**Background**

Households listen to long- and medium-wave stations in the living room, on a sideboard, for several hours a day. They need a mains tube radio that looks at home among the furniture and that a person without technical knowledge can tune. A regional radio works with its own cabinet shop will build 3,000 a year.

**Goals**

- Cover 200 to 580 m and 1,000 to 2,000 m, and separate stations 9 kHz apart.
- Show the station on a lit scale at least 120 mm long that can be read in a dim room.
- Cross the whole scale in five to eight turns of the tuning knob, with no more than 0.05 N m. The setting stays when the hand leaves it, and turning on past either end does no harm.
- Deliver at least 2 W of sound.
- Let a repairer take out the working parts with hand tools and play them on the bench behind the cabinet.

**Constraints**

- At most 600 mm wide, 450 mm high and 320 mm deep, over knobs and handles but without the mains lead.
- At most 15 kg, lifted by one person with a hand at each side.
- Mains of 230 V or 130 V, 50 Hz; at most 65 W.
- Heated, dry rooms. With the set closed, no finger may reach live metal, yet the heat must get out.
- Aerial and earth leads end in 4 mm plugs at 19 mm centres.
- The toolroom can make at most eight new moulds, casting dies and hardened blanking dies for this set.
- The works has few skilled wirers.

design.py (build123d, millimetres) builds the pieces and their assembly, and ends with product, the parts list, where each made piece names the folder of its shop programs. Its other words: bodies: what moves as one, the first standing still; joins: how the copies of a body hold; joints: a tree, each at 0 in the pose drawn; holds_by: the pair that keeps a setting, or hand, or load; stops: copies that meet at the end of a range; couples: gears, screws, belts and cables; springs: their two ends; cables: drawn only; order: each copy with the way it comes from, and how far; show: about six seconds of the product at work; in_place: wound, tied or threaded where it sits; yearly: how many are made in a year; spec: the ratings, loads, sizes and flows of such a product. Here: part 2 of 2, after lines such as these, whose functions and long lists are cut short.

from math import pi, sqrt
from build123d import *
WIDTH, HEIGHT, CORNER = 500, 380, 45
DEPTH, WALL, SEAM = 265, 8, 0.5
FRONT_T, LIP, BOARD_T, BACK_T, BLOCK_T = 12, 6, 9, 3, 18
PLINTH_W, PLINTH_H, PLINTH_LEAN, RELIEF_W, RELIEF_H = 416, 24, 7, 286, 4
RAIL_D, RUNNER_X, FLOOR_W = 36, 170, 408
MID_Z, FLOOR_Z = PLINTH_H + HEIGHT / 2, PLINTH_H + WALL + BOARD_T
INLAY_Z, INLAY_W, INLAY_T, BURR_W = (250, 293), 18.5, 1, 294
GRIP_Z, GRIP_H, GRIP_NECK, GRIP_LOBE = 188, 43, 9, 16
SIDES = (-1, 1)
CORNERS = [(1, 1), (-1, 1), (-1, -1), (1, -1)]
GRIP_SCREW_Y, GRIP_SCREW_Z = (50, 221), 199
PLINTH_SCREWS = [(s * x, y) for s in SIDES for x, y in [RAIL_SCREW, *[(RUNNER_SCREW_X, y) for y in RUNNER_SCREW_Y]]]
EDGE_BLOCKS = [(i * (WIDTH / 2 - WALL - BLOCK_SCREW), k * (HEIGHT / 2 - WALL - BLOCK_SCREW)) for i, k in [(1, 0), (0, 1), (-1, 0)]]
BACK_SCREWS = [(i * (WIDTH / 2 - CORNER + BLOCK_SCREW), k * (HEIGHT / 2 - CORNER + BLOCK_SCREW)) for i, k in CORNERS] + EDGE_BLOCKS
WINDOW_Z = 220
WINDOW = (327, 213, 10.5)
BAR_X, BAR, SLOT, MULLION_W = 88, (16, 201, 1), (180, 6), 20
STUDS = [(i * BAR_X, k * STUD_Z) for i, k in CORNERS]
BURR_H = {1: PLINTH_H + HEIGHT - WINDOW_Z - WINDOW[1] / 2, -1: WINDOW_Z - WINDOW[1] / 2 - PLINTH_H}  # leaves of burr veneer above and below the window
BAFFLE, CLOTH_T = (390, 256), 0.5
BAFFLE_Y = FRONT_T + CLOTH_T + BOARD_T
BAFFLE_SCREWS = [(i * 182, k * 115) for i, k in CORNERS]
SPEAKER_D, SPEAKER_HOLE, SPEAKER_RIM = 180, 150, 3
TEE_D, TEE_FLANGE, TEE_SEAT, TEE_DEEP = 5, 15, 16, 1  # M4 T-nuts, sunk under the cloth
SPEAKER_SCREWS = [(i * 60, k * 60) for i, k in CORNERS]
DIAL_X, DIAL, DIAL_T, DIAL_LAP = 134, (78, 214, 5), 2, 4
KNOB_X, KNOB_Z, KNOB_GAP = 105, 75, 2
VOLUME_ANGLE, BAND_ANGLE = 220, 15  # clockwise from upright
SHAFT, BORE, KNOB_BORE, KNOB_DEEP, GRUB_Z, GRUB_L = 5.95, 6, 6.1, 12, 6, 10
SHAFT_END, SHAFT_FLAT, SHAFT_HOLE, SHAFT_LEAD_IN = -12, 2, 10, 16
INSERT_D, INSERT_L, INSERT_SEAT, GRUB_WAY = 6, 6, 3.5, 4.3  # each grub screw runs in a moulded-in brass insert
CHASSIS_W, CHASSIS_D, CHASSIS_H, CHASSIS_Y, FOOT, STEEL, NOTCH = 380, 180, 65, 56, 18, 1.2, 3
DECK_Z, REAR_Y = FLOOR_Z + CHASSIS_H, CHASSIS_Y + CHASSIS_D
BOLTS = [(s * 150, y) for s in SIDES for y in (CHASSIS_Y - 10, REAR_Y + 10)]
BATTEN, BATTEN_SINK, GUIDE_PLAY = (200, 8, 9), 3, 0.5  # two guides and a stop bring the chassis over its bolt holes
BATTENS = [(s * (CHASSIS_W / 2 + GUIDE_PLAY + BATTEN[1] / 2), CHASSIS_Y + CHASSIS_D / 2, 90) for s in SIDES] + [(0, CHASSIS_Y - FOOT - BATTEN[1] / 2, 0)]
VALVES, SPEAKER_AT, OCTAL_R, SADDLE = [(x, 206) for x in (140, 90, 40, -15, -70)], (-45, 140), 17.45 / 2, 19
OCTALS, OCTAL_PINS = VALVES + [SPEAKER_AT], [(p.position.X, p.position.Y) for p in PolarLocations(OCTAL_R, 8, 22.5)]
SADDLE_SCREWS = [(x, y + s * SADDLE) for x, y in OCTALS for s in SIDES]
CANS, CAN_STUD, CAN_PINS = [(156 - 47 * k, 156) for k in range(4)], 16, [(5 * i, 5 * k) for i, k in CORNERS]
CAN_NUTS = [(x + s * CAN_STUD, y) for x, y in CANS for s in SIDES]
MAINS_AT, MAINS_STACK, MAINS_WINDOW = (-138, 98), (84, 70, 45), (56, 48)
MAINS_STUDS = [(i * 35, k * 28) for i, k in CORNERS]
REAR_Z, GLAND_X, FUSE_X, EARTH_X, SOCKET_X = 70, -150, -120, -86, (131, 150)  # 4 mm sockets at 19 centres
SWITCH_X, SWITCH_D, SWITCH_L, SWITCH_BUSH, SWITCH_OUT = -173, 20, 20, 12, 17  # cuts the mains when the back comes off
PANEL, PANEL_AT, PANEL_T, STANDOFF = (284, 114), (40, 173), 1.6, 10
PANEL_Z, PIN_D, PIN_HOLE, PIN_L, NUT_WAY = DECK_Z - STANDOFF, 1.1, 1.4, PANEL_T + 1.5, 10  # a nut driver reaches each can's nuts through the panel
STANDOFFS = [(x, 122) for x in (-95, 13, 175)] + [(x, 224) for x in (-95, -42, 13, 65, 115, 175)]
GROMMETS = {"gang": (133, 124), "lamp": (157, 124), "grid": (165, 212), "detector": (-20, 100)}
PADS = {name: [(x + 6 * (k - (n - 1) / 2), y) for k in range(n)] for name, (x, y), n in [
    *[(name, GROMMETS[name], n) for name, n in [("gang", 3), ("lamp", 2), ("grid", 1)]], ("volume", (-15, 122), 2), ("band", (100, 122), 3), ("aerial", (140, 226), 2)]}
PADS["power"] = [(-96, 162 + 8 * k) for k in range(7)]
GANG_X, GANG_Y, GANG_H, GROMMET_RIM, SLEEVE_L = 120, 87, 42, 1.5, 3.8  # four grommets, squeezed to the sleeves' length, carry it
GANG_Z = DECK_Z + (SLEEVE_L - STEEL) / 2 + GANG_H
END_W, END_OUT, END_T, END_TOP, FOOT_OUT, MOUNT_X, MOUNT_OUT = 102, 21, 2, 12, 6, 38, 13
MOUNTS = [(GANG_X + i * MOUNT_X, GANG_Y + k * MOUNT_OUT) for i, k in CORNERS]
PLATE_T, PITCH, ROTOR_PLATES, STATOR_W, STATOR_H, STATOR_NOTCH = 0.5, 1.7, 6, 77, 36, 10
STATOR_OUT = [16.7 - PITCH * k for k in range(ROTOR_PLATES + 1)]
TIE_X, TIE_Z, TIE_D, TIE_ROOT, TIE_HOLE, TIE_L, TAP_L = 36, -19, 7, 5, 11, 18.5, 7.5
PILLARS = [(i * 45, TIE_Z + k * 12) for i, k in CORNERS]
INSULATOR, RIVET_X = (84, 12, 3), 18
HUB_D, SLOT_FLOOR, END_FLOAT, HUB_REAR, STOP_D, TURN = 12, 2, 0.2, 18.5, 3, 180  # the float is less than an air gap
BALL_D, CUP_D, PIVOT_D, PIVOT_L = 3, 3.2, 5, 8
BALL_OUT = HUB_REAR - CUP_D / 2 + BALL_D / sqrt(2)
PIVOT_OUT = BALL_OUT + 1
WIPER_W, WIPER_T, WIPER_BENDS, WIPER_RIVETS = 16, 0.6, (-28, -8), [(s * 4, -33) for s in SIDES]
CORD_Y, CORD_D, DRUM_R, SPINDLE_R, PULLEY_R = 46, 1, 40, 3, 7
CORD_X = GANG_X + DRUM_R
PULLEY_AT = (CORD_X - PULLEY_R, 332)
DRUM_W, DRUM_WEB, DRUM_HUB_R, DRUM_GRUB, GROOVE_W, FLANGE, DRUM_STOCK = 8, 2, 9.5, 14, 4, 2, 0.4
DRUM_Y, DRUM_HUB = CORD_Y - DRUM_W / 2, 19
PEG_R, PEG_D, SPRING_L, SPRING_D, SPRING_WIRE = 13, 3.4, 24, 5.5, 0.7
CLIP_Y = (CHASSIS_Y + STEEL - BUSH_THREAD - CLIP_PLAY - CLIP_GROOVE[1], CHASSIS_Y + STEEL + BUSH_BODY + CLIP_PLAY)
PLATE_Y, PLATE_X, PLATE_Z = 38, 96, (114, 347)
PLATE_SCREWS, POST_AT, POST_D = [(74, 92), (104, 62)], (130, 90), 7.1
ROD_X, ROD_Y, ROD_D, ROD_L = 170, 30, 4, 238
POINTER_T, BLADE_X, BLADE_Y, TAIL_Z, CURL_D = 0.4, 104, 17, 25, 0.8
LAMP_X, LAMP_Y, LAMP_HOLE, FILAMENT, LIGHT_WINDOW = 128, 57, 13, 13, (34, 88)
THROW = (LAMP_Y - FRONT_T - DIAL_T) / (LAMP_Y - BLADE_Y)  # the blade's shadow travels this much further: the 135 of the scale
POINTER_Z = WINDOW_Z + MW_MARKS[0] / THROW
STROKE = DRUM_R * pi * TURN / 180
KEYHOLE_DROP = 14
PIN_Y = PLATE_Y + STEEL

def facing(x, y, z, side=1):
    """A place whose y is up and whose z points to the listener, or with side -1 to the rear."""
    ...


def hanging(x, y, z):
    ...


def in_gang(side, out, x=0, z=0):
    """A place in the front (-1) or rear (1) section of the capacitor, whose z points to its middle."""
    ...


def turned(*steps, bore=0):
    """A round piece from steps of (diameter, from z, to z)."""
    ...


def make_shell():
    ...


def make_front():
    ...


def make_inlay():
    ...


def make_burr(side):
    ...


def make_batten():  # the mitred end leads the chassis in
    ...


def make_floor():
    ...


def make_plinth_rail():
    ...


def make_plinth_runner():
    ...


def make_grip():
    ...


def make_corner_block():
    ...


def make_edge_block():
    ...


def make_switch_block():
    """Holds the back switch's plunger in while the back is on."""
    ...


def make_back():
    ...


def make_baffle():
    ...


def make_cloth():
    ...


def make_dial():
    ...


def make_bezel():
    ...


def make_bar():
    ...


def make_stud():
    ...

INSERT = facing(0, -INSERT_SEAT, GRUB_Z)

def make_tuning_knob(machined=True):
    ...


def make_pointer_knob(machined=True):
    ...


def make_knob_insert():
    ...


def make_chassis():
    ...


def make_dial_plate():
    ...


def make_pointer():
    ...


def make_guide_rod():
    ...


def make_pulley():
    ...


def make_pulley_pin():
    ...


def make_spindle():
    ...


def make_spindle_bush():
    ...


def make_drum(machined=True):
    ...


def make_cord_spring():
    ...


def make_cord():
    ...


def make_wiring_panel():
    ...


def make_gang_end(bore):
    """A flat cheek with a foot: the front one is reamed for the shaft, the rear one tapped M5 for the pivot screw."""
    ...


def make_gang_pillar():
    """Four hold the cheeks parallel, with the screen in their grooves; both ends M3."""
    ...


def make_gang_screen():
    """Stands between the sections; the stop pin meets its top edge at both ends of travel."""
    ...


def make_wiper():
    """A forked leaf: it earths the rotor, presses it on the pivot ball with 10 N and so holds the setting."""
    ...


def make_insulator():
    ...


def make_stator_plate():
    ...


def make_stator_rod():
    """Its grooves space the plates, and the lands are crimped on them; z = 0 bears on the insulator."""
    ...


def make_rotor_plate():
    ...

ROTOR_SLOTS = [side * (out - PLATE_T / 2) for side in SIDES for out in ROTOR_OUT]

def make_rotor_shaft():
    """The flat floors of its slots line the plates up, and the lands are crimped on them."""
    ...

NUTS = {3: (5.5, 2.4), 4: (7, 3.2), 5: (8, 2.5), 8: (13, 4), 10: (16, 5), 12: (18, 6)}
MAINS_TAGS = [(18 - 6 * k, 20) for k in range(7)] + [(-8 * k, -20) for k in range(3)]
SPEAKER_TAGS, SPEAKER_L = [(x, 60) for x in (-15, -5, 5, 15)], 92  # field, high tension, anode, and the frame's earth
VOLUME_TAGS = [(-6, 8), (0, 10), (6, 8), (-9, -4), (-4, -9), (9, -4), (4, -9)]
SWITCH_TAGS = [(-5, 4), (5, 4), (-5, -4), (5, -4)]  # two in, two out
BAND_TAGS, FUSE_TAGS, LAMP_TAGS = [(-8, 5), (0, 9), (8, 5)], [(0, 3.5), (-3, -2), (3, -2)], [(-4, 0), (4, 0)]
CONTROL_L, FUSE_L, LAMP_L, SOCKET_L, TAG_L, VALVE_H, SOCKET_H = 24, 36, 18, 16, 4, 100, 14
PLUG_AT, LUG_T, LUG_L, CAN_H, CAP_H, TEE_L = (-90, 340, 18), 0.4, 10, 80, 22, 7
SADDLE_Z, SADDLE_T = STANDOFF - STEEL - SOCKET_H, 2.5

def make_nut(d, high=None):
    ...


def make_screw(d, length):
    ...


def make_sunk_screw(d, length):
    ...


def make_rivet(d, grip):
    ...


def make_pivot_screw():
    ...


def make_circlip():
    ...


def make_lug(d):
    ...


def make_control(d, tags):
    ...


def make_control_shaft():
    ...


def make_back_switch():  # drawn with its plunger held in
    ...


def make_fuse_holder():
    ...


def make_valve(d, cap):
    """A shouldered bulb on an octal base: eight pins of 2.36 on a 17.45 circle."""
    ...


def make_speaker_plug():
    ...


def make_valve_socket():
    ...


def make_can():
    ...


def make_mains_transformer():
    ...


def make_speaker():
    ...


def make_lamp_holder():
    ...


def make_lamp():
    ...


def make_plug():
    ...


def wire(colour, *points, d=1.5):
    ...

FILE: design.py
def screened(*points, d=3):
    """A screened lead, laid in straight runs and bends of seven diameters."""
    edges = Wire(FilletPolyline(*points, radius=7 * d).edges()).order_edges()
    stations = [(edges[0], 0), *[(edge, t) for edge in edges for t in ((0.5, 1) if edge.geom_type == GeomType.CIRCLE else (1,))]]
    return {"d": d, "finish": "grey rubber", "through": [["frame", list(edge @ t), list(edge % t)] for edge, t in stations]}

def tips(place, tags, z):
    return [tuple((place * Pos(x, y, z - TAG_L)).position) for x, y in tags]


def each(name, count, first=1):
    return [f"{name}-{k}" for k in range(first, first + count)]


def put(copies, way, travel):
    return {"put": [copies] if isinstance(copies, str) else copies, "from": way, "travel": travel}


def thread(d, pitch, start, end, at=(0, 0), male=True):
    return {"male": male, "d": d, "pitch": pitch, "from": [*at, start], "to": [*at, end]}


def made(name, material, finish, **more):
    return {name: {"folder": name.lower().replace(" ", "_"), "material": material, "finish": finish, **more}}


def unit(name, finish, grams, *threads):
    return {"bought": name, "finish": finish, "grams": grams, "threads": list(threads)}


UP, DOWN, FRONT, REAR, LEFT, RIGHT = [0, 0, 1], [0, 0, -1], [0, -1, 0], [0, 1, 0], [-1, 0, 0], [1, 0, 0]
KNOBS = [facing(k * KNOB_X, -KNOB_GAP, KNOB_Z) * Rot(0, 0, -angle) for k, angle in [(-1, VOLUME_ANGLE), (0, -12), (1, BAND_ANGLE)]]
CONTROLS = [facing(k * KNOB_X, CHASSIS_Y + STEEL, KNOB_Z) for k in (-1, 0, 1)]
SPEAKER, LAMP = facing(0, BAFFLE_Y, WINDOW_Z), facing(LAMP_X, LAMP_Y + FILAMENT, WINDOW_Z)
MAINS, FUSE = Pos(*MAINS_AT, DECK_Z), facing(FUSE_X, REAR_Y, REAR_Z, -1)
BACK_SWITCH = facing(SWITCH_X, REAR_Y - STEEL, REAR_Z, -1)
DRUM, WIPER = facing(GANG_X, DRUM_Y, GANG_Z, -1), in_gang(-1, -END_T / 2)
CHEEK, MOUNT_Z = END_OUT + END_T, GANG_Z - GANG_H - SLEEVE_L
SPRING_ENDS = [(GANG_X, CORD_Y + 1, GANG_Z + PEG_R - PEG_D / 2 - SPRING_WIRE + k * SPRING_L) for k in (0, 1)]  # hooked over the peg

if __name__ == "__main__":
    nut, lock_nut = {d: make_nut(d) for d in NUTS}, make_nut(4, 5)
    washer, spring_washer, edge_block = turned((9, 0, 0.8), bore=4.3), turned((9, 0, 0.5), bore=4.3), make_edge_block()
    grub, control_shaft = turned((4, -GRUB_L, 0)), make_control_shaft()
    inlay, runner, grip, block, bar, stud = make_inlay(), make_plinth_runner(), make_grip(), make_corner_block(), make_bar(), make_stud()
    pointer_knob, can, socket, insulator = make_pointer_knob(), make_can(), make_valve_socket(), make_insulator()
    stator_plate, stator_rod, rotor_plate, pillar, batten = make_stator_plate(), make_stator_rod(), make_rotor_plate(), make_gang_pillar(), make_batten()
    grommet = turned((13, -STEEL - GROMMET_RIM, -STEEL), (10, -STEEL, 0), (13, 0, GROMMET_RIM), bore=7)
    ties = [(side, s * TIE_X) for side in SIDES for s in SIDES]
    assembly = Compound(children=[
        Pos(0, 0, MID_Z) * make_shell(),  # Shell-1
        facing(0, 0, MID_Z) * make_front(),  # Front-1
        *[facing(s * (WIDTH + WINDOW[0]) / 4, INLAY_T / 2, z) * inlay for s in SIDES for z in INLAY_Z],  # Inlay
        facing(0, INLAY_T / 2, MID_Z + (HEIGHT - BURR_H[1]) / 2) * make_burr(1),  # Upper burr-1
        facing(0, INLAY_T / 2, MID_Z - (HEIGHT - BURR_H[-1]) / 2) * make_burr(-1),  # Lower burr-1
        Pos(0, 0, FLOOR_Z) * make_floor(),  # Floor-1
        *[Location((x, y, FLOOR_Z - BATTEN_SINK + BATTEN[2] / 2), angle) * Rot(180 * (x < 0), 0, 0) * batten for x, y, angle in BATTENS],  # Batten
        facing(0, 0, 0) * make_plinth_rail(),  # Plinth rail-1
        *[facing(0, (DEPTH + RAIL_D) / 2, 0, s) * runner for s in SIDES],  # Plinth runner
        *[Pos(x, y, FLOOR_Z) * make_sunk_screw(3.5, 35) for x, y in PLINTH_SCREWS],  # Plinth screw
        *[facing(s * WIDTH / 2, (DEPTH + LIP) / 2, GRIP_Z, s) * grip for s in SIDES],  # Grip
        *[Location((s * (WIDTH / 2 - WALL), y, GRIP_SCREW_Z), (0, -90 * s, 0)) * make_sunk_screw(3.5, 18) for s in SIDES for y in GRIP_SCREW_Y],  # Grip screw
        *[facing(i * (WIDTH / 2 - CORNER), DEPTH - BACK_T, MID_Z + k * (HEIGHT / 2 - CORNER)) * Rot(0, 0, 90 * n) * block for n, (i, k) in enumerate(CORNERS)],  # Corner block
        *[facing(x, DEPTH - BACK_T - BLOCK_T / 2, MID_Z + z) * Rot(0, 0, 90 if x else 0) * edge_block for x, z in EDGE_BLOCKS],  # Edge block
        facing(0, DEPTH, MID_Z) * make_back(),  # Back-1
        facing(SWITCH_X, DEPTH - BACK_T, REAR_Z) * make_switch_block(),  # Switch block-1
        *[facing(x, DEPTH, MID_Z + z, -1) * make_screw(3.5, 16) for x, z in BACK_SCREWS],  # Back screw
        facing(0, FRONT_T + CLOTH_T, WINDOW_Z) * make_baffle(),  # Baffle-1
        facing(0, FRONT_T, WINDOW_Z) * make_cloth(),  # Cloth-1
        facing(DIAL_X, FRONT_T, WINDOW_Z) * make_dial(),  # Dial-1
        *[facing(x, BAFFLE_Y, WINDOW_Z + z, -1) * make_sunk_screw(3.5, 18) for x, z in BAFFLE_SCREWS],  # Baffle screw
        facing(0, 0, WINDOW_Z) * make_bezel(),  # Bezel-1
        *[facing(s * BAR_X, 0, WINDOW_Z) * bar for s in SIDES],  # Bar
        *[facing(x, 0, WINDOW_Z + z) * stud for x, z in STUDS],  # Stud
        *[facing(x, BAFFLE_Y, WINDOW_Z + z, -1) * washer for x, z in STUDS],  # Stud washer
        *[facing(x, BAFFLE_Y + 0.8, WINDOW_Z + z, -1) * spring_washer for x, z in STUDS],  # Stud spring washer
        *[facing(x, BAFFLE_Y + 1.3, WINDOW_Z + z, -1) * nut[4] for x, z in STUDS],  # Stud nut
        SPEAKER * make_speaker(),  # Loudspeaker-1
        *[facing(x, FRONT_T + CLOTH_T + TEE_DEEP, WINDOW_Z + z) * turned((TEE_FLANGE, 0, 0.8), (TEE_D, -TEE_L, 0), bore=4) for x, z in SPEAKER_SCREWS],  # Speaker nut
        *[facing(x, BAFFLE_Y + SPEAKER_RIM, WINDOW_Z + z, -1) * spring_washer for x, z in SPEAKER_SCREWS],  # Speaker spring washer
        *[facing(x, BAFFLE_Y + SPEAKER_RIM + 0.5, WINDOW_Z + z, -1) * make_screw(4, 12) for x, z in SPEAKER_SCREWS],  # Speaker screw
        KNOBS[1] * make_tuning_knob(),  # Tuning knob-1
        *[place * pointer_knob for place in KNOBS[::2]],  # Pointer knob
        *[place * INSERT * make_knob_insert() for place in KNOBS],  # Knob insert
        *[place * facing(0, -seat - GRUB_L, GRUB_Z) * grub for place, seat in zip(KNOBS, (SHAFT_FLAT, SHAFT / 2, SHAFT_FLAT))],  # Knob screw
        Pos(0, 0, DECK_Z) * make_chassis(),  # Chassis-1
        *[Pos(x, y, FLOOR_Z + STEEL) * turned((5.4, -0.9, 0), (7.9, 0, 2), bore=4) for x, y in BOLTS],  # Clinch nut
        *[hanging(x, y, PLINTH_H) * washer for x, y in BOLTS],  # Chassis washer
        *[hanging(x, y, PLINTH_H - 0.8) * spring_washer for x, y in BOLTS],  # Chassis spring washer

        *[hanging(x, y, PLINTH_H - 1.3) * make_screw(4, 25) for x, y in BOLTS],  # Chassis bolt
        CONTROLS[0] * make_control(24, VOLUME_TAGS),  # Volume control-1
        CONTROLS[0] * Rot(0, 0, -VOLUME_ANGLE) * control_shaft,  # Volume shaft-1
        CONTROLS[2] * make_control(28, BAND_TAGS),  # Band switch-1
        CONTROLS[2] * Rot(0, 0, -BAND_ANGLE) * control_shaft,  # Band shaft-1
        CONTROLS[1] * make_spindle_bush(),  # Spindle bush-1
        *[place * Pos(0, 0, STEEL) * nut[10] for place in CONTROLS],  # Bush nut
        facing(0, 0, KNOB_Z, -1) * make_spindle(),  # Spindle-1
        *[facing(0, y + 0.025, KNOB_Z, -1) * make_circlip() for y in CLIP_Y],  # Circlip
        in_gang(-1, END_OUT) * make_gang_end(BORE),  # Gang front-1
        in_gang(1, END_OUT) * make_gang_end(PIVOT_D),  # Gang rear-1
        *[in_gang(1, 0, x, z) * pillar for x, z in PILLARS],  # Gang pillar
        *[in_gang(side, CHEEK + LUG_T * (side > 0 and at == PILLARS[0]), *at) * hanging(0, 0, 0) * make_screw(3, 8) for side in SIDES for at in PILLARS],  # Pillar screw
        in_gang(1, CHEEK + LUG_T, *PILLARS[0]) * make_lug(3),  # Gang tag-1
        *[Pos(x, y, DECK_Z) * grommet for x, y in MOUNTS],  # Gang grommet
        *[Pos(x, y, MOUNT_Z) * turned((7, 0, SLEEVE_L), bore=4.2) for x, y in MOUNTS],  # Gang sleeve
        *[hanging(x, y, MOUNT_Z) * turned((12, 0, 1), bore=4.3) for x, y in MOUNTS],  # Gang washer
        *[hanging(x, y, MOUNT_Z - 1) * make_screw(4, 8) for x, y in MOUNTS],  # Gang screw
        in_gang(1, END_T / 2) * make_gang_screen(),  # Gang screen-1
        WIPER * make_wiper(),  # Wiper-1
        *[WIPER * Pos(x, z, WIPER_T) * make_rivet(2, END_T + WIPER_T) for x, z in WIPER_RIVETS],  # Wiper rivet
        *[in_gang(side, CHEEK + INSULATOR[2], 0, TIE_Z) * insulator for side in SIDES],  # Insulator
        *[in_gang(side, END_OUT, s * RIVET_X, TIE_Z) * make_rivet(3, END_T + INSULATOR[2]) for side in SIDES for s in SIDES],  # Rivet
        *[in_gang(side, CHEEK + INSULATOR[2] + LUG_T, TIE_X, TIE_Z) * make_lug(3) for side in SIDES],  # Stator tag
        *[in_gang(side, CHEEK + INSULATOR[2] + LUG_T * (x > 0), x, TIE_Z) * hanging(0, 0, 0) * make_screw(3, 8) for side, x in ties],  # Tie screw
        *[in_gang(side, CHEEK, x, TIE_Z) * stator_rod for side, x in ties],  # Stator rod
        *[in_gang(side, out) * stator_plate for side in SIDES for out in STATOR_OUT],  # Stator plate
        in_gang(1, 0) * make_rotor_shaft(),  # Rotor shaft-1
        *[in_gang(1, PLATE_T / 2 - z) * rotor_plate for z in ROTOR_SLOTS],  # Rotor plate
        Location((GANG_X - HUB_D / 2, GANG_Y, GANG_Z), (0, 90, 0)) * turned((STOP_D, 0, 16)),  # Stop pin-1
        in_gang(1, BALL_OUT) * Sphere(BALL_D / 2),  # Pivot ball-1
        in_gang(1, PIVOT_OUT) * make_pivot_screw(),  # Pivot screw-1
        in_gang(-1, -CHEEK) * nut[5],  # Pivot nut-1
        DRUM * make_drum(),  # Drum-1
        DRUM * facing(0, SHAFT_FLAT + GRUB_L, DRUM_GRUB, -1) * grub,  # Drum screw-1

        Pos(SPRING_ENDS[0]) * make_cord_spring(),  # Cord spring-1
        facing(0, CORD_Y, 0) * make_cord(),  # Cord-1
        Pos(0, PLATE_Y, 0) * make_dial_plate(),  # Dial plate-1
        *[Location((CHASSIS_W / 2 + STEEL, y, z), (0, 90, 0)) * make_screw(4, 8) for y, z in PLATE_SCREWS],  # Plate screw
        *[Location((CHASSIS_W / 2 - STEEL, y, z), (0, -90, 0)) * nut[4] for y, z in PLATE_SCREWS],  # Plate nut
        facing(POST_AT[0], CHASSIS_Y + STEEL, POST_AT[1]) * turned((POST_D, 0, CHASSIS_Y - PLATE_Y), bore=4),  # Plate post-1
        facing(POST_AT[0], PLATE_Y, POST_AT[1]) * make_screw(4, 8),  # Post screw-1
        Pos(ROD_X, ROD_Y, sum(PLATE_Z) / 2) * make_guide_rod(),  # Guide rod-1
        Pos(ROD_X, ROD_Y, POINTER_Z) * make_pointer(),  # Pointer-1
        facing(PULLEY_AT[0], CORD_Y, PULLEY_AT[1]) * make_pulley(),  # Pulley-1
        facing(PULLEY_AT[0], PIN_Y, PULLEY_AT[1]) * make_pulley_pin(),  # Pulley pin-1
        facing(PULLEY_AT[0], PLATE_Y, PULLEY_AT[1]) * lock_nut,  # Pin nut-1
        LAMP * make_lamp_holder(),  # Lamp holder-1
        LAMP * make_lamp(),  # Dial lamp-1
        MAINS * make_mains_transformer(),  # Mains transformer-1
        *[MAINS * hanging(x, y, -STEEL) * lock_nut for x, y in MAINS_STUDS],  # Transformer nut
        Pos(*CANS[0], DECK_Z) * can,  # Aerial coil-1
        Pos(*CANS[1], DECK_Z) * can,  # Oscillator coil-1
        *[Pos(x, y, DECK_Z) * can for x, y in CANS[2:]],  # IF transformer
        *[hanging(x, y, DECK_Z - STEEL) * nut[3] for x, y in CAN_NUTS],  # Can nut
        *[hanging(x, y, DECK_Z) * turned((4.2, 0, STANDOFF), bore=3) for x, y in STANDOFFS],  # Standoff
        Pos(*PANEL_AT, PANEL_Z - PANEL_T) * make_wiring_panel(),  # Wiring panel-1
        *[hanging(x, y, PANEL_Z - PANEL_T) * make_screw(3, 6) for x, y in STANDOFFS],  # Panel screw
        *[Pos(x, y, PANEL_Z + SOCKET_H) * socket for x, y in OCTALS],  # Valve socket
        *[Pos(x, y, DECK_Z) * make_screw(3, 6) for x, y in SADDLE_SCREWS],  # Saddle screw
        Pos(*SPEAKER_AT, PANEL_Z + SOCKET_H) * make_speaker_plug(),  # Speaker plug-1
        Pos(*VALVES[0], PANEL_Z + SOCKET_H) * make_valve(39.5, True),  # Frequency changer-1
        Pos(*VALVES[1], PANEL_Z + SOCKET_H) * make_valve(39.5, True),  # IF valve-1
        Pos(*VALVES[2], PANEL_Z + SOCKET_H) * make_valve(39.5, True),  # Detector valve-1
        Pos(*VALVES[3], PANEL_Z + SOCKET_H) * make_valve(46, False),  # Output valve-1
        Pos(*VALVES[4], PANEL_Z + SOCKET_H) * make_valve(46, False),  # Rectifier valve-1
        *[Pos(x, y, DECK_Z) * grommet for x, y in GROMMETS.values()],  # Grommet
        FUSE * make_fuse_holder(),  # Fuse holder-1
        FUSE * hanging(0, 0, -STEEL) * nut[12],  # Holder nut-1
        BACK_SWITCH * make_back_switch(),  # Back switch-1
        BACK_SWITCH * Pos(0, 0, STEEL) * nut[12],  # Switch nut-1
        *[facing(x, REAR_Y, REAR_Z, -1) * turned((12, 0, 12), (8, -SOCKET_L, 0), bore=4) for x in SOCKET_X],  # Aerial socket
        *[facing(x, REAR_Y - STEEL, REAR_Z) * nut[8] for x in SOCKET_X],  # Socket nut
        facing(GLAND_X, REAR_Y, REAR_Z, -1) * turned((12, -8, 0), (16.8, 0, 22), bore=6),  # Gland-1
        facing(GLAND_X, REAR_Y - STEEL, REAR_Z) * nut[12],  # Gland nut-1
        facing(EARTH_X, REAR_Y, REAR_Z, -1) * make_screw(4, 10),  # Earth stud-1
        facing(EARTH_X, REAR_Y - STEEL, REAR_Z) * make_lug(4),  # Earth tag-1
        facing(EARTH_X, REAR_Y - STEEL - LUG_T, REAR_Z) * lock_nut,  # Earth nut-1
        Location(PLUG_AT, (0, -90, 0)) * make_plug(),  # Mains plug-1
    ])

# Wiring
mains_tags, speaker_tags = tips(MAINS, MAINS_TAGS, -STANDOFF), tips(SPEAKER, SPEAKER_TAGS, -SPEAKER_L)
volume_tags, band_tags = tips(CONTROLS[0], VOLUME_TAGS, -CONTROL_L), tips(CONTROLS[2], BAND_TAGS, -CONTROL_L)
fuse_tags, lamp_tags = tips(FUSE, FUSE_TAGS, -FUSE_L), tips(LAMP, LAMP_TAGS, -LAMP_L)
switch_tags = tips(BACK_SWITCH, SWITCH_TAGS, -SWITCH_L)
stator_tags = [tuple(in_gang(side, CHEEK + INSULATOR[2] + LUG_T, TIE_X, TIE_Z + LUG_L - 1).position) for side in SIDES]
gang_tag = tuple(in_gang(1, CHEEK + LUG_T, PILLARS[0][0], PILLARS[0][1] + LUG_L - 1).position)
caps = [(x, y, PANEL_Z + SOCKET_H + VALVE_H) for x, y in VALVES[:3]]
audio_pad = (*PADS["volume"][1], PANEL_Z - PANEL_T)
lead_end = (0, 140, WINDOW_Z + 70)
cord_end = (GLAND_X, REAR_Y - 14, REAR_Z)
LOW_Z = FLOOR_Z + 12  # mains wires keep low, away from the others


def behind(point, by=12):
    return point[0], point[1] + by, point[2]


def below(point, by=10):
    return point[0], point[1], point[2] - by


def under(name):
    """The way of each wire that leaves the panel downward."""
    return [[(x, y, PANEL_Z - PANEL_T), (x, y, PANEL_Z - 12)] for x, y in PADS[name]]


def over(name):
    """The way of each wire that leaves the panel upward through a grommet."""
    middle = GROMMETS[name][0]
    return [[(x, y, PANEL_Z), *[(middle + (x - middle) / 4, y, DECK_Z + z) for z in (-3, 4, 14)]] for x, y in PADS[name]]


def on_drum(body, angle, way):
    place = facing(GANG_X, CORD_Y, GANG_Z) * Rot(0, 0, angle) * Pos(DRUM_R, 0, way * 0.9)
    return [body, list(place.position), list(Plane(place).y_dir * way)]


cables = [
    wire("brown", (PLUG_AT[0] - 40, *PLUG_AT[1:]), (GLAND_X - 10, 320, 18), (GLAND_X, DEPTH + 20, REAR_Z - 4), (GLAND_X, DEPTH, REAR_Z), (GLAND_X, REAR_Y, REAR_Z), cord_end, d=6),
    # the earth core lies in a loop, so that it is the last to go taut
    wire("green", cord_end, (GLAND_X - 6, 170, REAR_Z), (EARTH_X, 170, REAR_Z + 6), (EARTH_X, REAR_Y - 14, REAR_Z + LUG_L - 1), (EARTH_X, REAR_Y - STEEL - LUG_T, REAR_Z + LUG_L - 1)),
    # both poles pass the back switch first
    *[wire(colour, cord_end, ((GLAND_X + tag[0]) / 2, 194, tag[2]), behind(tag, -8), tag) for colour, tag in zip(("brown", "blue"), switch_tags)],
    wire("brown", switch_tags[2], behind(switch_tags[2], -8), (-144, 190, LOW_Z), (-118, 110, LOW_Z), behind(volume_tags[3], 6), volume_tags[3]),
    wire("brown", volume_tags[4], behind(volume_tags[4], 6), (-110, 110, LOW_Z), (-118, 165, LOW_Z), behind(fuse_tags[0], -8), fuse_tags[0]),
    *[wire("brown", a, behind(a, -6), (a[0] - 10, 165, LOW_Z), (b[0], 95, LOW_Z), below(b, 14), b) for a, b in zip(fuse_tags[1:], mains_tags[8:])],
    wire("blue", switch_tags[3], behind(switch_tags[3], -8), (-140, 190, LOW_Z - 3), (-104, 110, LOW_Z - 3), behind(volume_tags[6], 6), volume_tags[6]),
    wire("blue", volume_tags[5], behind(volume_tags[5], 6), (-112, 98, LOW_Z - 6), (-134, 86, LOW_Z), below(mains_tags[7], 14), mains_tags[7]),
    *[wire("yellow", *way, (tag[0] + 8, way[0][1] - 14, 86), (tag[0], tag[1] + 8, 86), tag) for way, tag in zip(under("power"), mains_tags)],
    # both audio leads are screened, with their braids on the volume control's earthed tag; the slider's runs straight to the detector's cap
    wire("black", *under("volume")[0], (-75, 101, 87), behind(volume_tags[2], 4), volume_tags[2]),
    screened(audio_pad, below(audio_pad, 24), (-106, 124, 78), volume_tags[0]),
    screened(volume_tags[1], (-96, 112, 79), *[(*GROMMETS["detector"], DECK_Z + z) for z in (-27, 34)], (-10, 135, 200), (20, 188, 222), caps[2]),
    *[wire("white", *way, behind(tag), tag) for way, tag in zip(under("band"), band_tags)],
    *[wire("white", *way, (x, REAR_Y - SOCKET_L - 8, REAR_Z + 4), (x, REAR_Y - SOCKET_L, REAR_Z + 3)) for way, x in zip(under("aerial"), SOCKET_X)],
    # the speaker's four-core lead is long enough to play the chassis on the bench behind the cabinet
    wire("brown", *[(*SPEAKER_AT, PANEL_Z + SOCKET_H + CAP_H + z) for z in (0, 30)], (-150, 145, 240), (-130, 145, 340), (-30, 150, 320), lead_end, d=6),
    *[wire(colour, lead_end, behind(tag), tag) for colour, tag in zip(["red"] * 3 + ["green"], speaker_tags)],
    *[wire("yellow", *way, (way[-1][0] + 6, 126, 190), behind(tag, 24), tag) for way, tag in zip(over("lamp"), lamp_tags)],
    wire("white", *over("gang")[0], behind(stator_tags[1], 8), stator_tags[1]),
    wire("green", *over("gang")[1], behind(gang_tag, 10), gang_tag),
    wire("white", *over("gang")[2], (177, 116, 128), (177, 58, 132), behind(stator_tags[0], -4), stator_tags[0]),
    wire("white", *over("grid")[0], (164, 212, 195), (152, 209, 216), caps[0]),
    wire("white", (*CANS[2], DECK_Z + CAN_H), (*CANS[2], DECK_Z + CAN_H + 12), (82, 192, 218), caps[1]),
    {"d": CORD_D, "finish": "black fabric", "through": [["rotor", SPRING_ENDS[1], UP], on_drum("rotor", 88, -1)]},  # the cord's ends, tied to the spring
    {"d": CORD_D, "finish": "black fabric", "through": [["rotor", SPRING_ENDS[1], UP], *[on_drum("rotor" if a < 180 else "frame", a, 1) for a in range(92, 360, 38)],
                                                        ["pointer", (CORD_X, CORD_Y, POINTER_Z + TAIL_Z), UP]]},
]

VOLUME, BAND = "carbon potentiometer 1 Mohm log with two-pole mains switch 250 V 2 A", "rotary switch, two poles, two ways, with detent"
SHEET, BRASS, ALUMINIUM, TURNING = "steel DC01", "brass C260", "aluminium 1050-H14", "free-cutting steel 11SMnPb30"
knob_pairs = list(zip(["Pointer knob-1", "Tuning knob-1", "Pointer knob-2"], each("Knob insert", 3)))
can_studs = [thread(3, 0.5, 0, -6, (s * CAN_STUD, 0)) for s in SIDES]
saddle_threads = [thread(3, 0.5, SADDLE_Z, SADDLE_Z - SADDLE_T, (0, s * SADDLE), male=False) for s in SIDES]
stators = [each("Stator plate", ROTOR_PLATES + 1, n * (ROTOR_PLATES + 1) + 1) for n in (0, 1)]
rotor_plates = each("Rotor plate", 2 * ROTOR_PLATES)
valves = ["Frequency changer-1", "IF valve-1", "Detector valve-1", "Output valve-1", "Rectifier valve-1"]
sockets = each("Valve socket", len(OCTALS))
blocks = each("Corner block", 4) + each("Edge block", 3)
cans = ["Aerial coil-1", "Oscillator coil-1", *each("IF transformer", 2)]

product = {
    "name": "Table valve radio",
    "yearly": 3000,
    "pieces": {
        **made("Shell", "plywood", "walnut"), **made("Front", "plywood", "walnut"), **made("Inlay", "rosewood", "#26150f rosewood"),
        **made("Upper burr", "walnut", "#5a3420 walnut"), **made("Lower burr", "walnut", "#5a3420 walnut"), **made("Batten", "beech", "beech"),
        **made("Floor", "plywood", "plywood"), **made("Corner block", "plywood", "plywood"), **made("Edge block", "beech", "beech"), **made("Baffle", "plywood", "plywood"),
        **made("Plinth rail", "walnut", "#4a2c1a walnut"), **made("Plinth runner", "walnut", "#4a2c1a walnut"), **made("Grip", "walnut", "#382416 walnut"),
        **made("Back", "card", "#5a3d28 card"),  # hard pressed fibreboard
        **made("Switch block", "beech", "beech"),
        **made("Cloth", "fabric", "#ad7a46 fabric"), **made("Dial", "acrylic", "translucent #9c7d42 plastic"),
        **made("Bezel", "bakelite", "#2e1815 plastic"), **made("Bar", BRASS, "#a97b3c brass"), **made("Stud", BRASS, "#a97b3c brass"),
        **made("Tuning knob", "bakelite", "#2e1815 plastic"), **made("Pointer knob", "bakelite", "black plastic"),
        **made("Chassis", SHEET, "zinc steel"), **made("Dial plate", SHEET, "zinc steel"), **made("Guide rod", "mild steel S235", "nickel"),
        **made("Pointer", BRASS, "brass"), **made("Pulley", "brass C360", "brass"), **made("Pulley pin", TURNING, "steel"),
        **made("Spindle", TURNING, "steel"), **made("Spindle bush", "brass C360", "brass"), **made("Drum", "zinc", "zinc"),
        **made("Cord spring", "spring steel", "steel"), **made("Wiring panel", "FR4", "green plastic"),
        **made("Gang front", SHEET, "zinc steel"), **made("Gang rear", SHEET, "zinc steel"), **made("Gang pillar", "brass C360", "brass"),
        **made("Gang screen", SHEET, "zinc steel"), **made("Wiper", "phosphor bronze", "tin", flexible=True), **made("Insulator", "phenolic laminate", "brown plastic"),
        **made("Stator plate", ALUMINIUM, "aluminium"), **made("Stator rod", "brass C360", "brass"),
        **made("Rotor plate", ALUMINIUM, "aluminium"), **made("Rotor shaft", "brass C360", "brass"),

        **{name: {"bought": size} for size, names in {
            "WOOD 3.5x35": ["Plinth screw"], "WOOD 3.5x18": ["Grip screw", "Baffle screw"], "TAPPING 3.5x16": ["Back screw"], "ISO7045 M4x12": ["Speaker screw"],
            "ISO7045 M3x6": ["Panel screw", "Saddle screw"], "ISO7045 M3x8": ["Tie screw", "Pillar screw"], "ISO7045 M4x8": ["Plate screw", "Post screw", "Gang screw"],
            "ISO7045 M4x10": ["Earth stud"], "ISO7045 M4x25": ["Chassis bolt"], "ISO4026 M4x10": ["Knob screw", "Drum screw"],
            "ISO4032 M3": ["Can nut"], "ISO4035 M5": ["Pivot nut"], "ISO4032 M4": ["Stud nut", "Plate nut"], "BALL 3": ["Pivot ball"], "ISO2338 3x16": ["Stop pin"],
            "ISO10511 M4": ["Pin nut", "Transformer nut", "Earth nut"], "DIN137 M4": ["Stud spring washer", "Chassis spring washer", "Speaker spring washer"],
            "ISO4035 M8x0.75": ["Socket nut"], "ISO4035 M10x0.75": ["Bush nut"], "ISO4035 M12x1": ["Holder nut", "Switch nut"], "ISO4035 M12x1.5": ["Gland nut"],
            "ISO7089 M4": ["Stud washer", "Chassis washer"], "DIN6799 5": ["Circlip"], "RIVET 3x5": ["Rivet"], "RIVET 2x2.6": ["Wiper rivet"],
            "CLINCH M4": ["Clinch nut"], "STANDOFF M3x10": ["Standoff"], "STANDOFF M4x18": ["Plate post"], "GLAND M12": ["Gland"]}.items() for name in names},
        "Speaker nut": unit("pronged T-nut M4", "zinc steel", 1.5, thread(4, 0.7, 0.8, -TEE_L, male=False)),
        "Knob insert": unit("knurled brass insert for moulding in, DIN 16903 M4", "brass", 0.8, thread(4, 0.7, 0, INSERT_L, male=False)),
        "Pivot screw": unit("cup-point set screw ISO 4029 M5 x 8", "blackened steel", 1, thread(PIVOT_D, 0.8, 0, -PIVOT_L)),
        "Gang sleeve": unit("spacer sleeve 7 x 4.2", "brass", 0.8), "Gang washer": unit("wide washer ISO 7093 M4", "zinc steel", 0.8),
        "Cord": {**unit("braided dial cord 1 mm", "black fabric", 1), "material": "fabric"},
        **{name: unit("solder tag M3", "tin", 0.14) for name in ("Stator tag", "Gang tag")}, "Earth tag": unit("toothed solder tag M4", "tin", 0.2),
        **{name: {**unit("rubber grommet for a 10 mm hole", "black rubber", 0.3), "material": "rubber"} for name in ("Grommet", "Gang grommet")},
        "Loudspeaker": unit("energised loudspeaker 180 mm 3 W, field coil 1500 ohm, with 7 kohm output transformer", "dark grey paint", 1900),
        "Mains transformer": unit("mains transformer 130/230 V 75 VA with thermal fuse, 280-0-280 V 70 mA, 6.3 V 2.5 A, 5 V 2 A", "black paint", 2400,
                                  *[thread(4, 0.7, 0, -8, at) for at in MAINS_STUDS]),
        "Volume control": unit(VOLUME, "zinc steel", 35, thread(10, 0.75, 0, 8)), "Volume shaft": unit(VOLUME, "steel", 15),
        "Band switch": unit(BAND, "brown plastic", 35, thread(10, 0.75, 0, 8)), "Band shaft": unit(BAND, "steel", 15),
        "Aerial coil": unit("screened long and medium wave aerial coil with trimmers, 2.15 mH on long wave", "aluminium", 60, *can_studs),
        "Oscillator coil": unit("screened long and medium wave oscillator coil with trimmers and padders", "aluminium", 60, *can_studs),
        "IF transformer": unit("screened IF transformer 465 kHz with trimmers", "aluminium", 70, *can_studs),
        "Valve socket": unit("octal valve socket with spring contacts, board tails and a tapped saddle", "brown plastic", 15, *saddle_threads),
        "Speaker plug": unit("octal cable plug 500 V with cap and cord grip", "brown plastic", 15),
        **{name[:-2]: {**unit(f"radio valve {kind}, octal, with a sprayed metal screen on pin 1", "grey paint", 45), "material": "glass"} for name, kind in zip(valves, ["6A8M", "6K7M", "6Q7M"])},
        **{name[:-2]: {**unit(f"radio valve {kind}, octal", "clear", 45), "material": "glass"} for name, kind in zip(valves[3:], ["6F6G", "5Z4G"])},
        "Lamp holder": unit("clip-in lamp holder E10, pulls out from behind with its bulb", "black plastic", 6, thread(9.5, 1.8, 8, -4, male=False)),
        "Dial lamp": {**unit("bulb E10 6.3 V 0.3 A", "clear", 2, thread(9.5, 1.8, 8, -4)), "material": "glass"},
        "Fuse holder": unit("voltage-selecting panel fuse holder 250 V with fuse T 400 mA for 230 V, T 800 mA for 130 V", "black plastic", 12, thread(12, 1, 0, -10)),
        "Aerial socket": unit("insulated 4 mm panel socket", "black plastic", 4, thread(8, 0.75, 0, -SOCKET_L)),
        "Back switch": unit("two-pole push switch 250 V 4 A, on while pressed, closing 2 mm into its 6 mm travel", "black plastic", 20, thread(12, 1, 0, SWITCH_BUSH)),
        "Mains plug": unit("earthed mains plug 250 V", "brown plastic", 40),
    },
    "bodies": {
        "frame": ["Shell-1"],
        "tuning": ["Spindle-1", *knob_pairs[1], "Knob screw-2", *each("Circlip", 2)],
        "rotor": ["Rotor shaft-1", "Stop pin-1", "Drum-1", "Drum screw-1", "Cord spring-1", *rotor_plates],
        "pointer": ["Pointer-1"], "pulley": ["Pulley-1"],
        "volume": ["Volume shaft-1", *knob_pairs[0], "Knob screw-1"], "band": ["Band shaft-1", *knob_pairs[2], "Knob screw-3"],
    },
    "joins": [
        *[[copy, "Shell-1", "glue"] for copy in ["Front-1", "Floor-1", "Plinth rail-1", *each("Plinth runner", 2), *each("Grip", 2), *blocks]],
        *[[copy, "Front-1", "glue"] for copy in [*each("Inlay", 4), "Upper burr-1", "Lower burr-1"]], ["Cloth-1", "Baffle-1", "glue"], ["Switch block-1", "Back-1", "glue"],
        *[[copy, "Floor-1", "glue"] for copy in each("Batten", 3)],
        *[[copy, "Baffle-1", "press"] for copy in each("Speaker nut", 4)],  # their prongs bite into the plywood
        *[[copy, "Chassis-1", "press"] for copy in ["Plate post-1", *each("Clinch nut", 4), *each("Standoff", len(STANDOFFS))]],
        *[[copy, "Rotor shaft-1", "crimp"] for copy in rotor_plates], ["Stop pin-1", "Rotor shaft-1", "press"],
        *[[copy, rod, "crimp"] for n, plates in enumerate(stators) for copy in plates for rod in each("Stator rod", 2, 2 * n + 1)],
        *[[copy, "Wiring panel-1", "solder"] for copy in sockets + cans],
        *[[copy, socket, "press"] for copy, socket in zip([*valves, "Speaker plug-1"], sockets)],  # plugged into spring contacts
        *[[copy, "Gang screen-1", "solder"] for copy in each("Gang pillar", 4)], ["Guide rod-1", "Dial plate-1", "solder"],
        *[[knob, insert, "overmould"] for knob, insert in knob_pairs],
        ["Lamp holder-1", "Dial plate-1", "clamp"],  # the holder's spring fingers grip the hole's edge
    ],
    "joints": [  # past either of the rotor's stops the tuning knob can be turned on, with the cord slipping
        {"name": "tuning", "type": "hinge", "on": "frame", "moves": "tuning", "at": [0, CORD_Y, KNOB_Z], "axis": FRONT, "range": [0, 2580]},
        {"name": "rotor", "type": "hinge", "on": "frame", "moves": "rotor", "at": [GANG_X, GANG_Y, GANG_Z], "axis": FRONT, "range": [0, TURN], "holds_by": ["Wiper-1", "Rotor shaft-1"]},
        {"name": "pointer", "type": "slide", "on": "frame", "moves": "pointer", "at": [ROD_X, ROD_Y, POINTER_Z], "axis": UP, "range": [0, STROKE]},
        {"name": "pulley", "type": "hinge", "on": "frame", "moves": "pulley", "at": [PULLEY_AT[0], CORD_Y, PULLEY_AT[1]], "axis": FRONT},
        {"name": "volume", "type": "hinge", "on": "frame", "moves": "volume", "at": [-KNOB_X, CHASSIS_Y, KNOB_Z], "axis": REAR, "range": [0, 290], "holds_by": ["Volume control-1", "Volume shaft-1"]},
        {"name": "band", "type": "hinge", "on": "frame", "moves": "band", "at": [KNOB_X, CHASSIS_Y, KNOB_Z], "axis": FRONT, "range": [0, 2 * BAND_ANGLE], "holds_by": ["Band switch-1", "Band shaft-1"]},
    ],
    "stops": [{"joint": "rotor", "at": at, "between": ["Stop pin-1", "Gang screen-1"]} for at in (0, TURN)],
    "couples": [
        {"follows": "rotor", "drive": "tuning", "between": ["Drum-1", "Spindle-1"], "belt": "Cord-1"},
        {"follows": "pulley", "drive": "rotor", "between": ["Pulley-1", "Drum-1"], "belt": "Cord-1"},
        {"follows": "pointer", "drive": "rotor", "ratio": STROKE / TURN, "cable": True},  # the same cord, which the pointer's curl pinches
    ],
    "springs": [{"copy": "Cord spring-1", "from": ["rotor", SPRING_ENDS[0]], "to": ["rotor", SPRING_ENDS[1]]}],  # its outer hook hangs in the cord's ends
    "cables": cables,
    "order": [
        {"put": ["Shell-1"]}, put("Front-1", FRONT, 30), put("Floor-1", REAR, DEPTH),
        put("Plinth rail-1", DOWN, 30), put(each("Plinth runner", 2), DOWN, 30), put(each("Plinth screw", 6), UP, 40), put(each("Batten", 3), UP, 20),

        *[step for n, way in enumerate([LEFT, RIGHT]) for step in [put(f"Grip-{n + 1}", way, 30), put(each("Grip screw", 2, 2 * n + 1), [-way[0], 0, 0], 30)]],
        put(blocks, REAR, 30), put([*each("Inlay", 4), "Upper burr-1", "Lower burr-1"], FRONT, 10),
        {"group": "baffle", "steps": [
            {"put": ["Baffle-1"]}, put(each("Speaker nut", 4), FRONT, 15), put("Cloth-1", FRONT, 20), put("Loudspeaker-1", REAR, 30),
            put(each("Speaker spring washer", 4), REAR, 20), put(each("Speaker screw", 4), REAR, 20), put("Dial-1", FRONT, 20)]},
        put("@baffle", REAR, DEPTH), put(each("Baffle screw", 4), REAR, 30), put("Bezel-1", FRONT, 30), put(each("Bar", 2), FRONT, 20),
        put(each("Stud", 4), FRONT, 40), *[put(each(name, 4), REAR, 20) for name in ("Stud washer", "Stud spring washer", "Stud nut")],
        {"group": "rotor", "steps": [{"put": ["Rotor shaft-1"]}, put(rotor_plates, UP, 10), put("Stop pin-1", RIGHT, 20)]},
        *[group for n, (end, side) in enumerate(zip(("front", "rear"), SIDES)) for group in [
            {"group": f"{end} stator", "steps": [{"put": [f"Stator rod-{2 * n + 1}"]}, put(stators[n], RIGHT, 10), put(f"Stator rod-{2 * n + 2}", RIGHT, 10)]},
            {"group": end, "steps": [
                {"put": [f"Gang {end}-1"]}, put(f"Insulator-{n + 1}", [0, side, 0], 10), put(each("Rivet", 2, 2 * n + 1), [0, side, 0], 15),
                put(f"@{end} stator", [0, -side, 0], 25), put(f"Stator tag-{n + 1}", [0, side, 0], 10), put(each("Tie screw", 2, 2 * n + 1), [0, side, 0], 15)]}]],
        {"group": "gang", "steps": [
            {"put": ["Gang screen-1"]}, put("Wiper-1", REAR, 10), put(each("Wiper rivet", 2), REAR, 10),
            put(["Gang pillar-1", "Gang pillar-4"], RIGHT, 10), put(["Gang pillar-2", "Gang pillar-3"], LEFT, 10), put("@rotor", UP, 20),
            put("@front", FRONT, 50), put(each("Pillar screw", 4), FRONT, 15), put("Pivot ball-1", REAR, 10),
            put("@rear", REAR, 30), put("Gang tag-1", REAR, 10), put(each("Pillar screw", 4, 5), REAR, 15),
            put("Pivot screw-1", REAR, 15), put("Pivot nut-1", REAR, 15),  # the screw sets the rotor midway between the stators' plates
            put("Drum-1", FRONT, 30), put("Drum screw-1", UP, 20)]},
        {"group": "plate", "steps": [
            {"put": ["Dial plate-1"]}, {"put": ["Pointer-1"], "path": [[0, 0, -KEYHOLE_DROP], [0, -30, 0]]}, put("Guide rod-1", UP, ROD_L),
            put("Pulley-1", REAR, 20), put("Pulley pin-1", REAR, 30), put("Pin nut-1", FRONT, 20)]},
        {"group": "lamp", "steps": [{"put": ["Lamp holder-1"]}, put("Dial lamp-1", FRONT, 25)]},
        {"group": "panel", "steps": [{"put": ["Wiring panel-1"]}, put(sockets, UP, 20)]},
        {"group": "chassis", "steps": [
            {"put": ["Chassis-1"]}, put(each("Clinch nut", 4), UP, 10), put(each("Standoff", len(STANDOFFS)), UP, 20), put("Plate post-1", REAR, 25),
            put(each("Grommet", 4) + each("Gang grommet", 4), UP, 10), put("Mains transformer-1", UP, 30), put(each("Transformer nut", 4), DOWN, 20),
            put(each("Gang sleeve", 4), UP, 10), put("@gang", UP, 30), put(each("Gang washer", 4), DOWN, 10), put(each("Gang screw", 4), DOWN, 20),
            put(["Volume control-1", "Volume shaft-1"], REAR, 75), put(["Band switch-1", "Band shaft-1"], REAR, 75), put("Spindle bush-1", REAR, 20),
            put(each("Bush nut", 3), FRONT, 75), put("Spindle-1", FRONT, 30), put(each("Circlip", 2), RIGHT, 15),
            put("@plate", RIGHT, 100), put(each("Plate screw", 2), RIGHT, 20), put(each("Plate nut", 2), LEFT, 15), put("Post screw-1", FRONT, 15),
            {"put": ["Cord-1"], "in_place": "wound"}, put("Cord spring-1", REAR, 8),
            put("@panel", DOWN, 70), put(each("Panel screw", len(STANDOFFS)), DOWN, 15), put(each("Saddle screw", len(SADDLE_SCREWS)), UP, 15),
            put(cans, UP, 20), put(each("Can nut", 8), DOWN, 20),  # each can finds its holes while loose, and is soldered last, from below
            put(["Fuse holder-1", "Gland-1", "Earth stud-1", *each("Aerial socket", 2)], REAR, 45), put("Earth tag-1", FRONT, 15),
            put(["Holder nut-1", "Gland nut-1", "Earth nut-1", *each("Socket nut", 2)], FRONT, 45),
            put("Back switch-1", FRONT, 25), put("Switch nut-1", REAR, 20), put(valves, UP, 20)]},
        put("@chassis", REAR, DEPTH), put("@lamp", REAR, DEPTH), *[put(each(name, 4), DOWN, 30) for name in ("Chassis washer", "Chassis spring washer", "Chassis bolt")],
        *[step for k, (knob, insert) in enumerate(knob_pairs, 1) for step in [  # each knob is moulded over its insert
            {"group": f"knob {k}", "steps": [{"put": [insert]}, put(knob, FRONT, 20)]}, put(f"@knob {k}", FRONT, 20)]],
        *[put(f"Knob screw-{k + 1}", list(-Plane(place).y_dir), 20) for k, place in enumerate(KNOBS)],
        {"put": ["Speaker plug-1"], "path": [[0, 0, 130], [0, DEPTH, 0]]}, {"group": "back", "steps": [{"put": ["Back-1"]}, put("Switch block-1", FRONT, 20)]}, put("@back", REAR, 20), put(each("Back screw", len(BACK_SCREWS)), REAR, 20), put("Mains plug-1", UP, 20),
    ],
    "show": [{"move": {"volume": 170}, "seconds": 1}, {"light": True, "seconds": 0.5}, {"move": {"band": 2 * BAND_ANGLE}, "seconds": 0.5},
             {"move": {"tuning": 2300}, "seconds": 3}, {"move": {"tuning": 1400}, "seconds": 1}],
    "spec": {"size": [WIDTH + 2 * GRIP_LOBE, None, PLINTH_H + HEIGHT], "grams": 13000, "volts": 230, "watts": 55,
             "hot": {"Output valve-1": 160, "Rectifier valve-1": 160},
             "work": [{"drive": "tuning", "by": "finger", "out": "pointer", "travel": 135 / THROW, "newtons": 1}],
             "loads": [{"on": grip, "newtons": 65, "way": UP} for grip in each("Grip", 2)]},
}
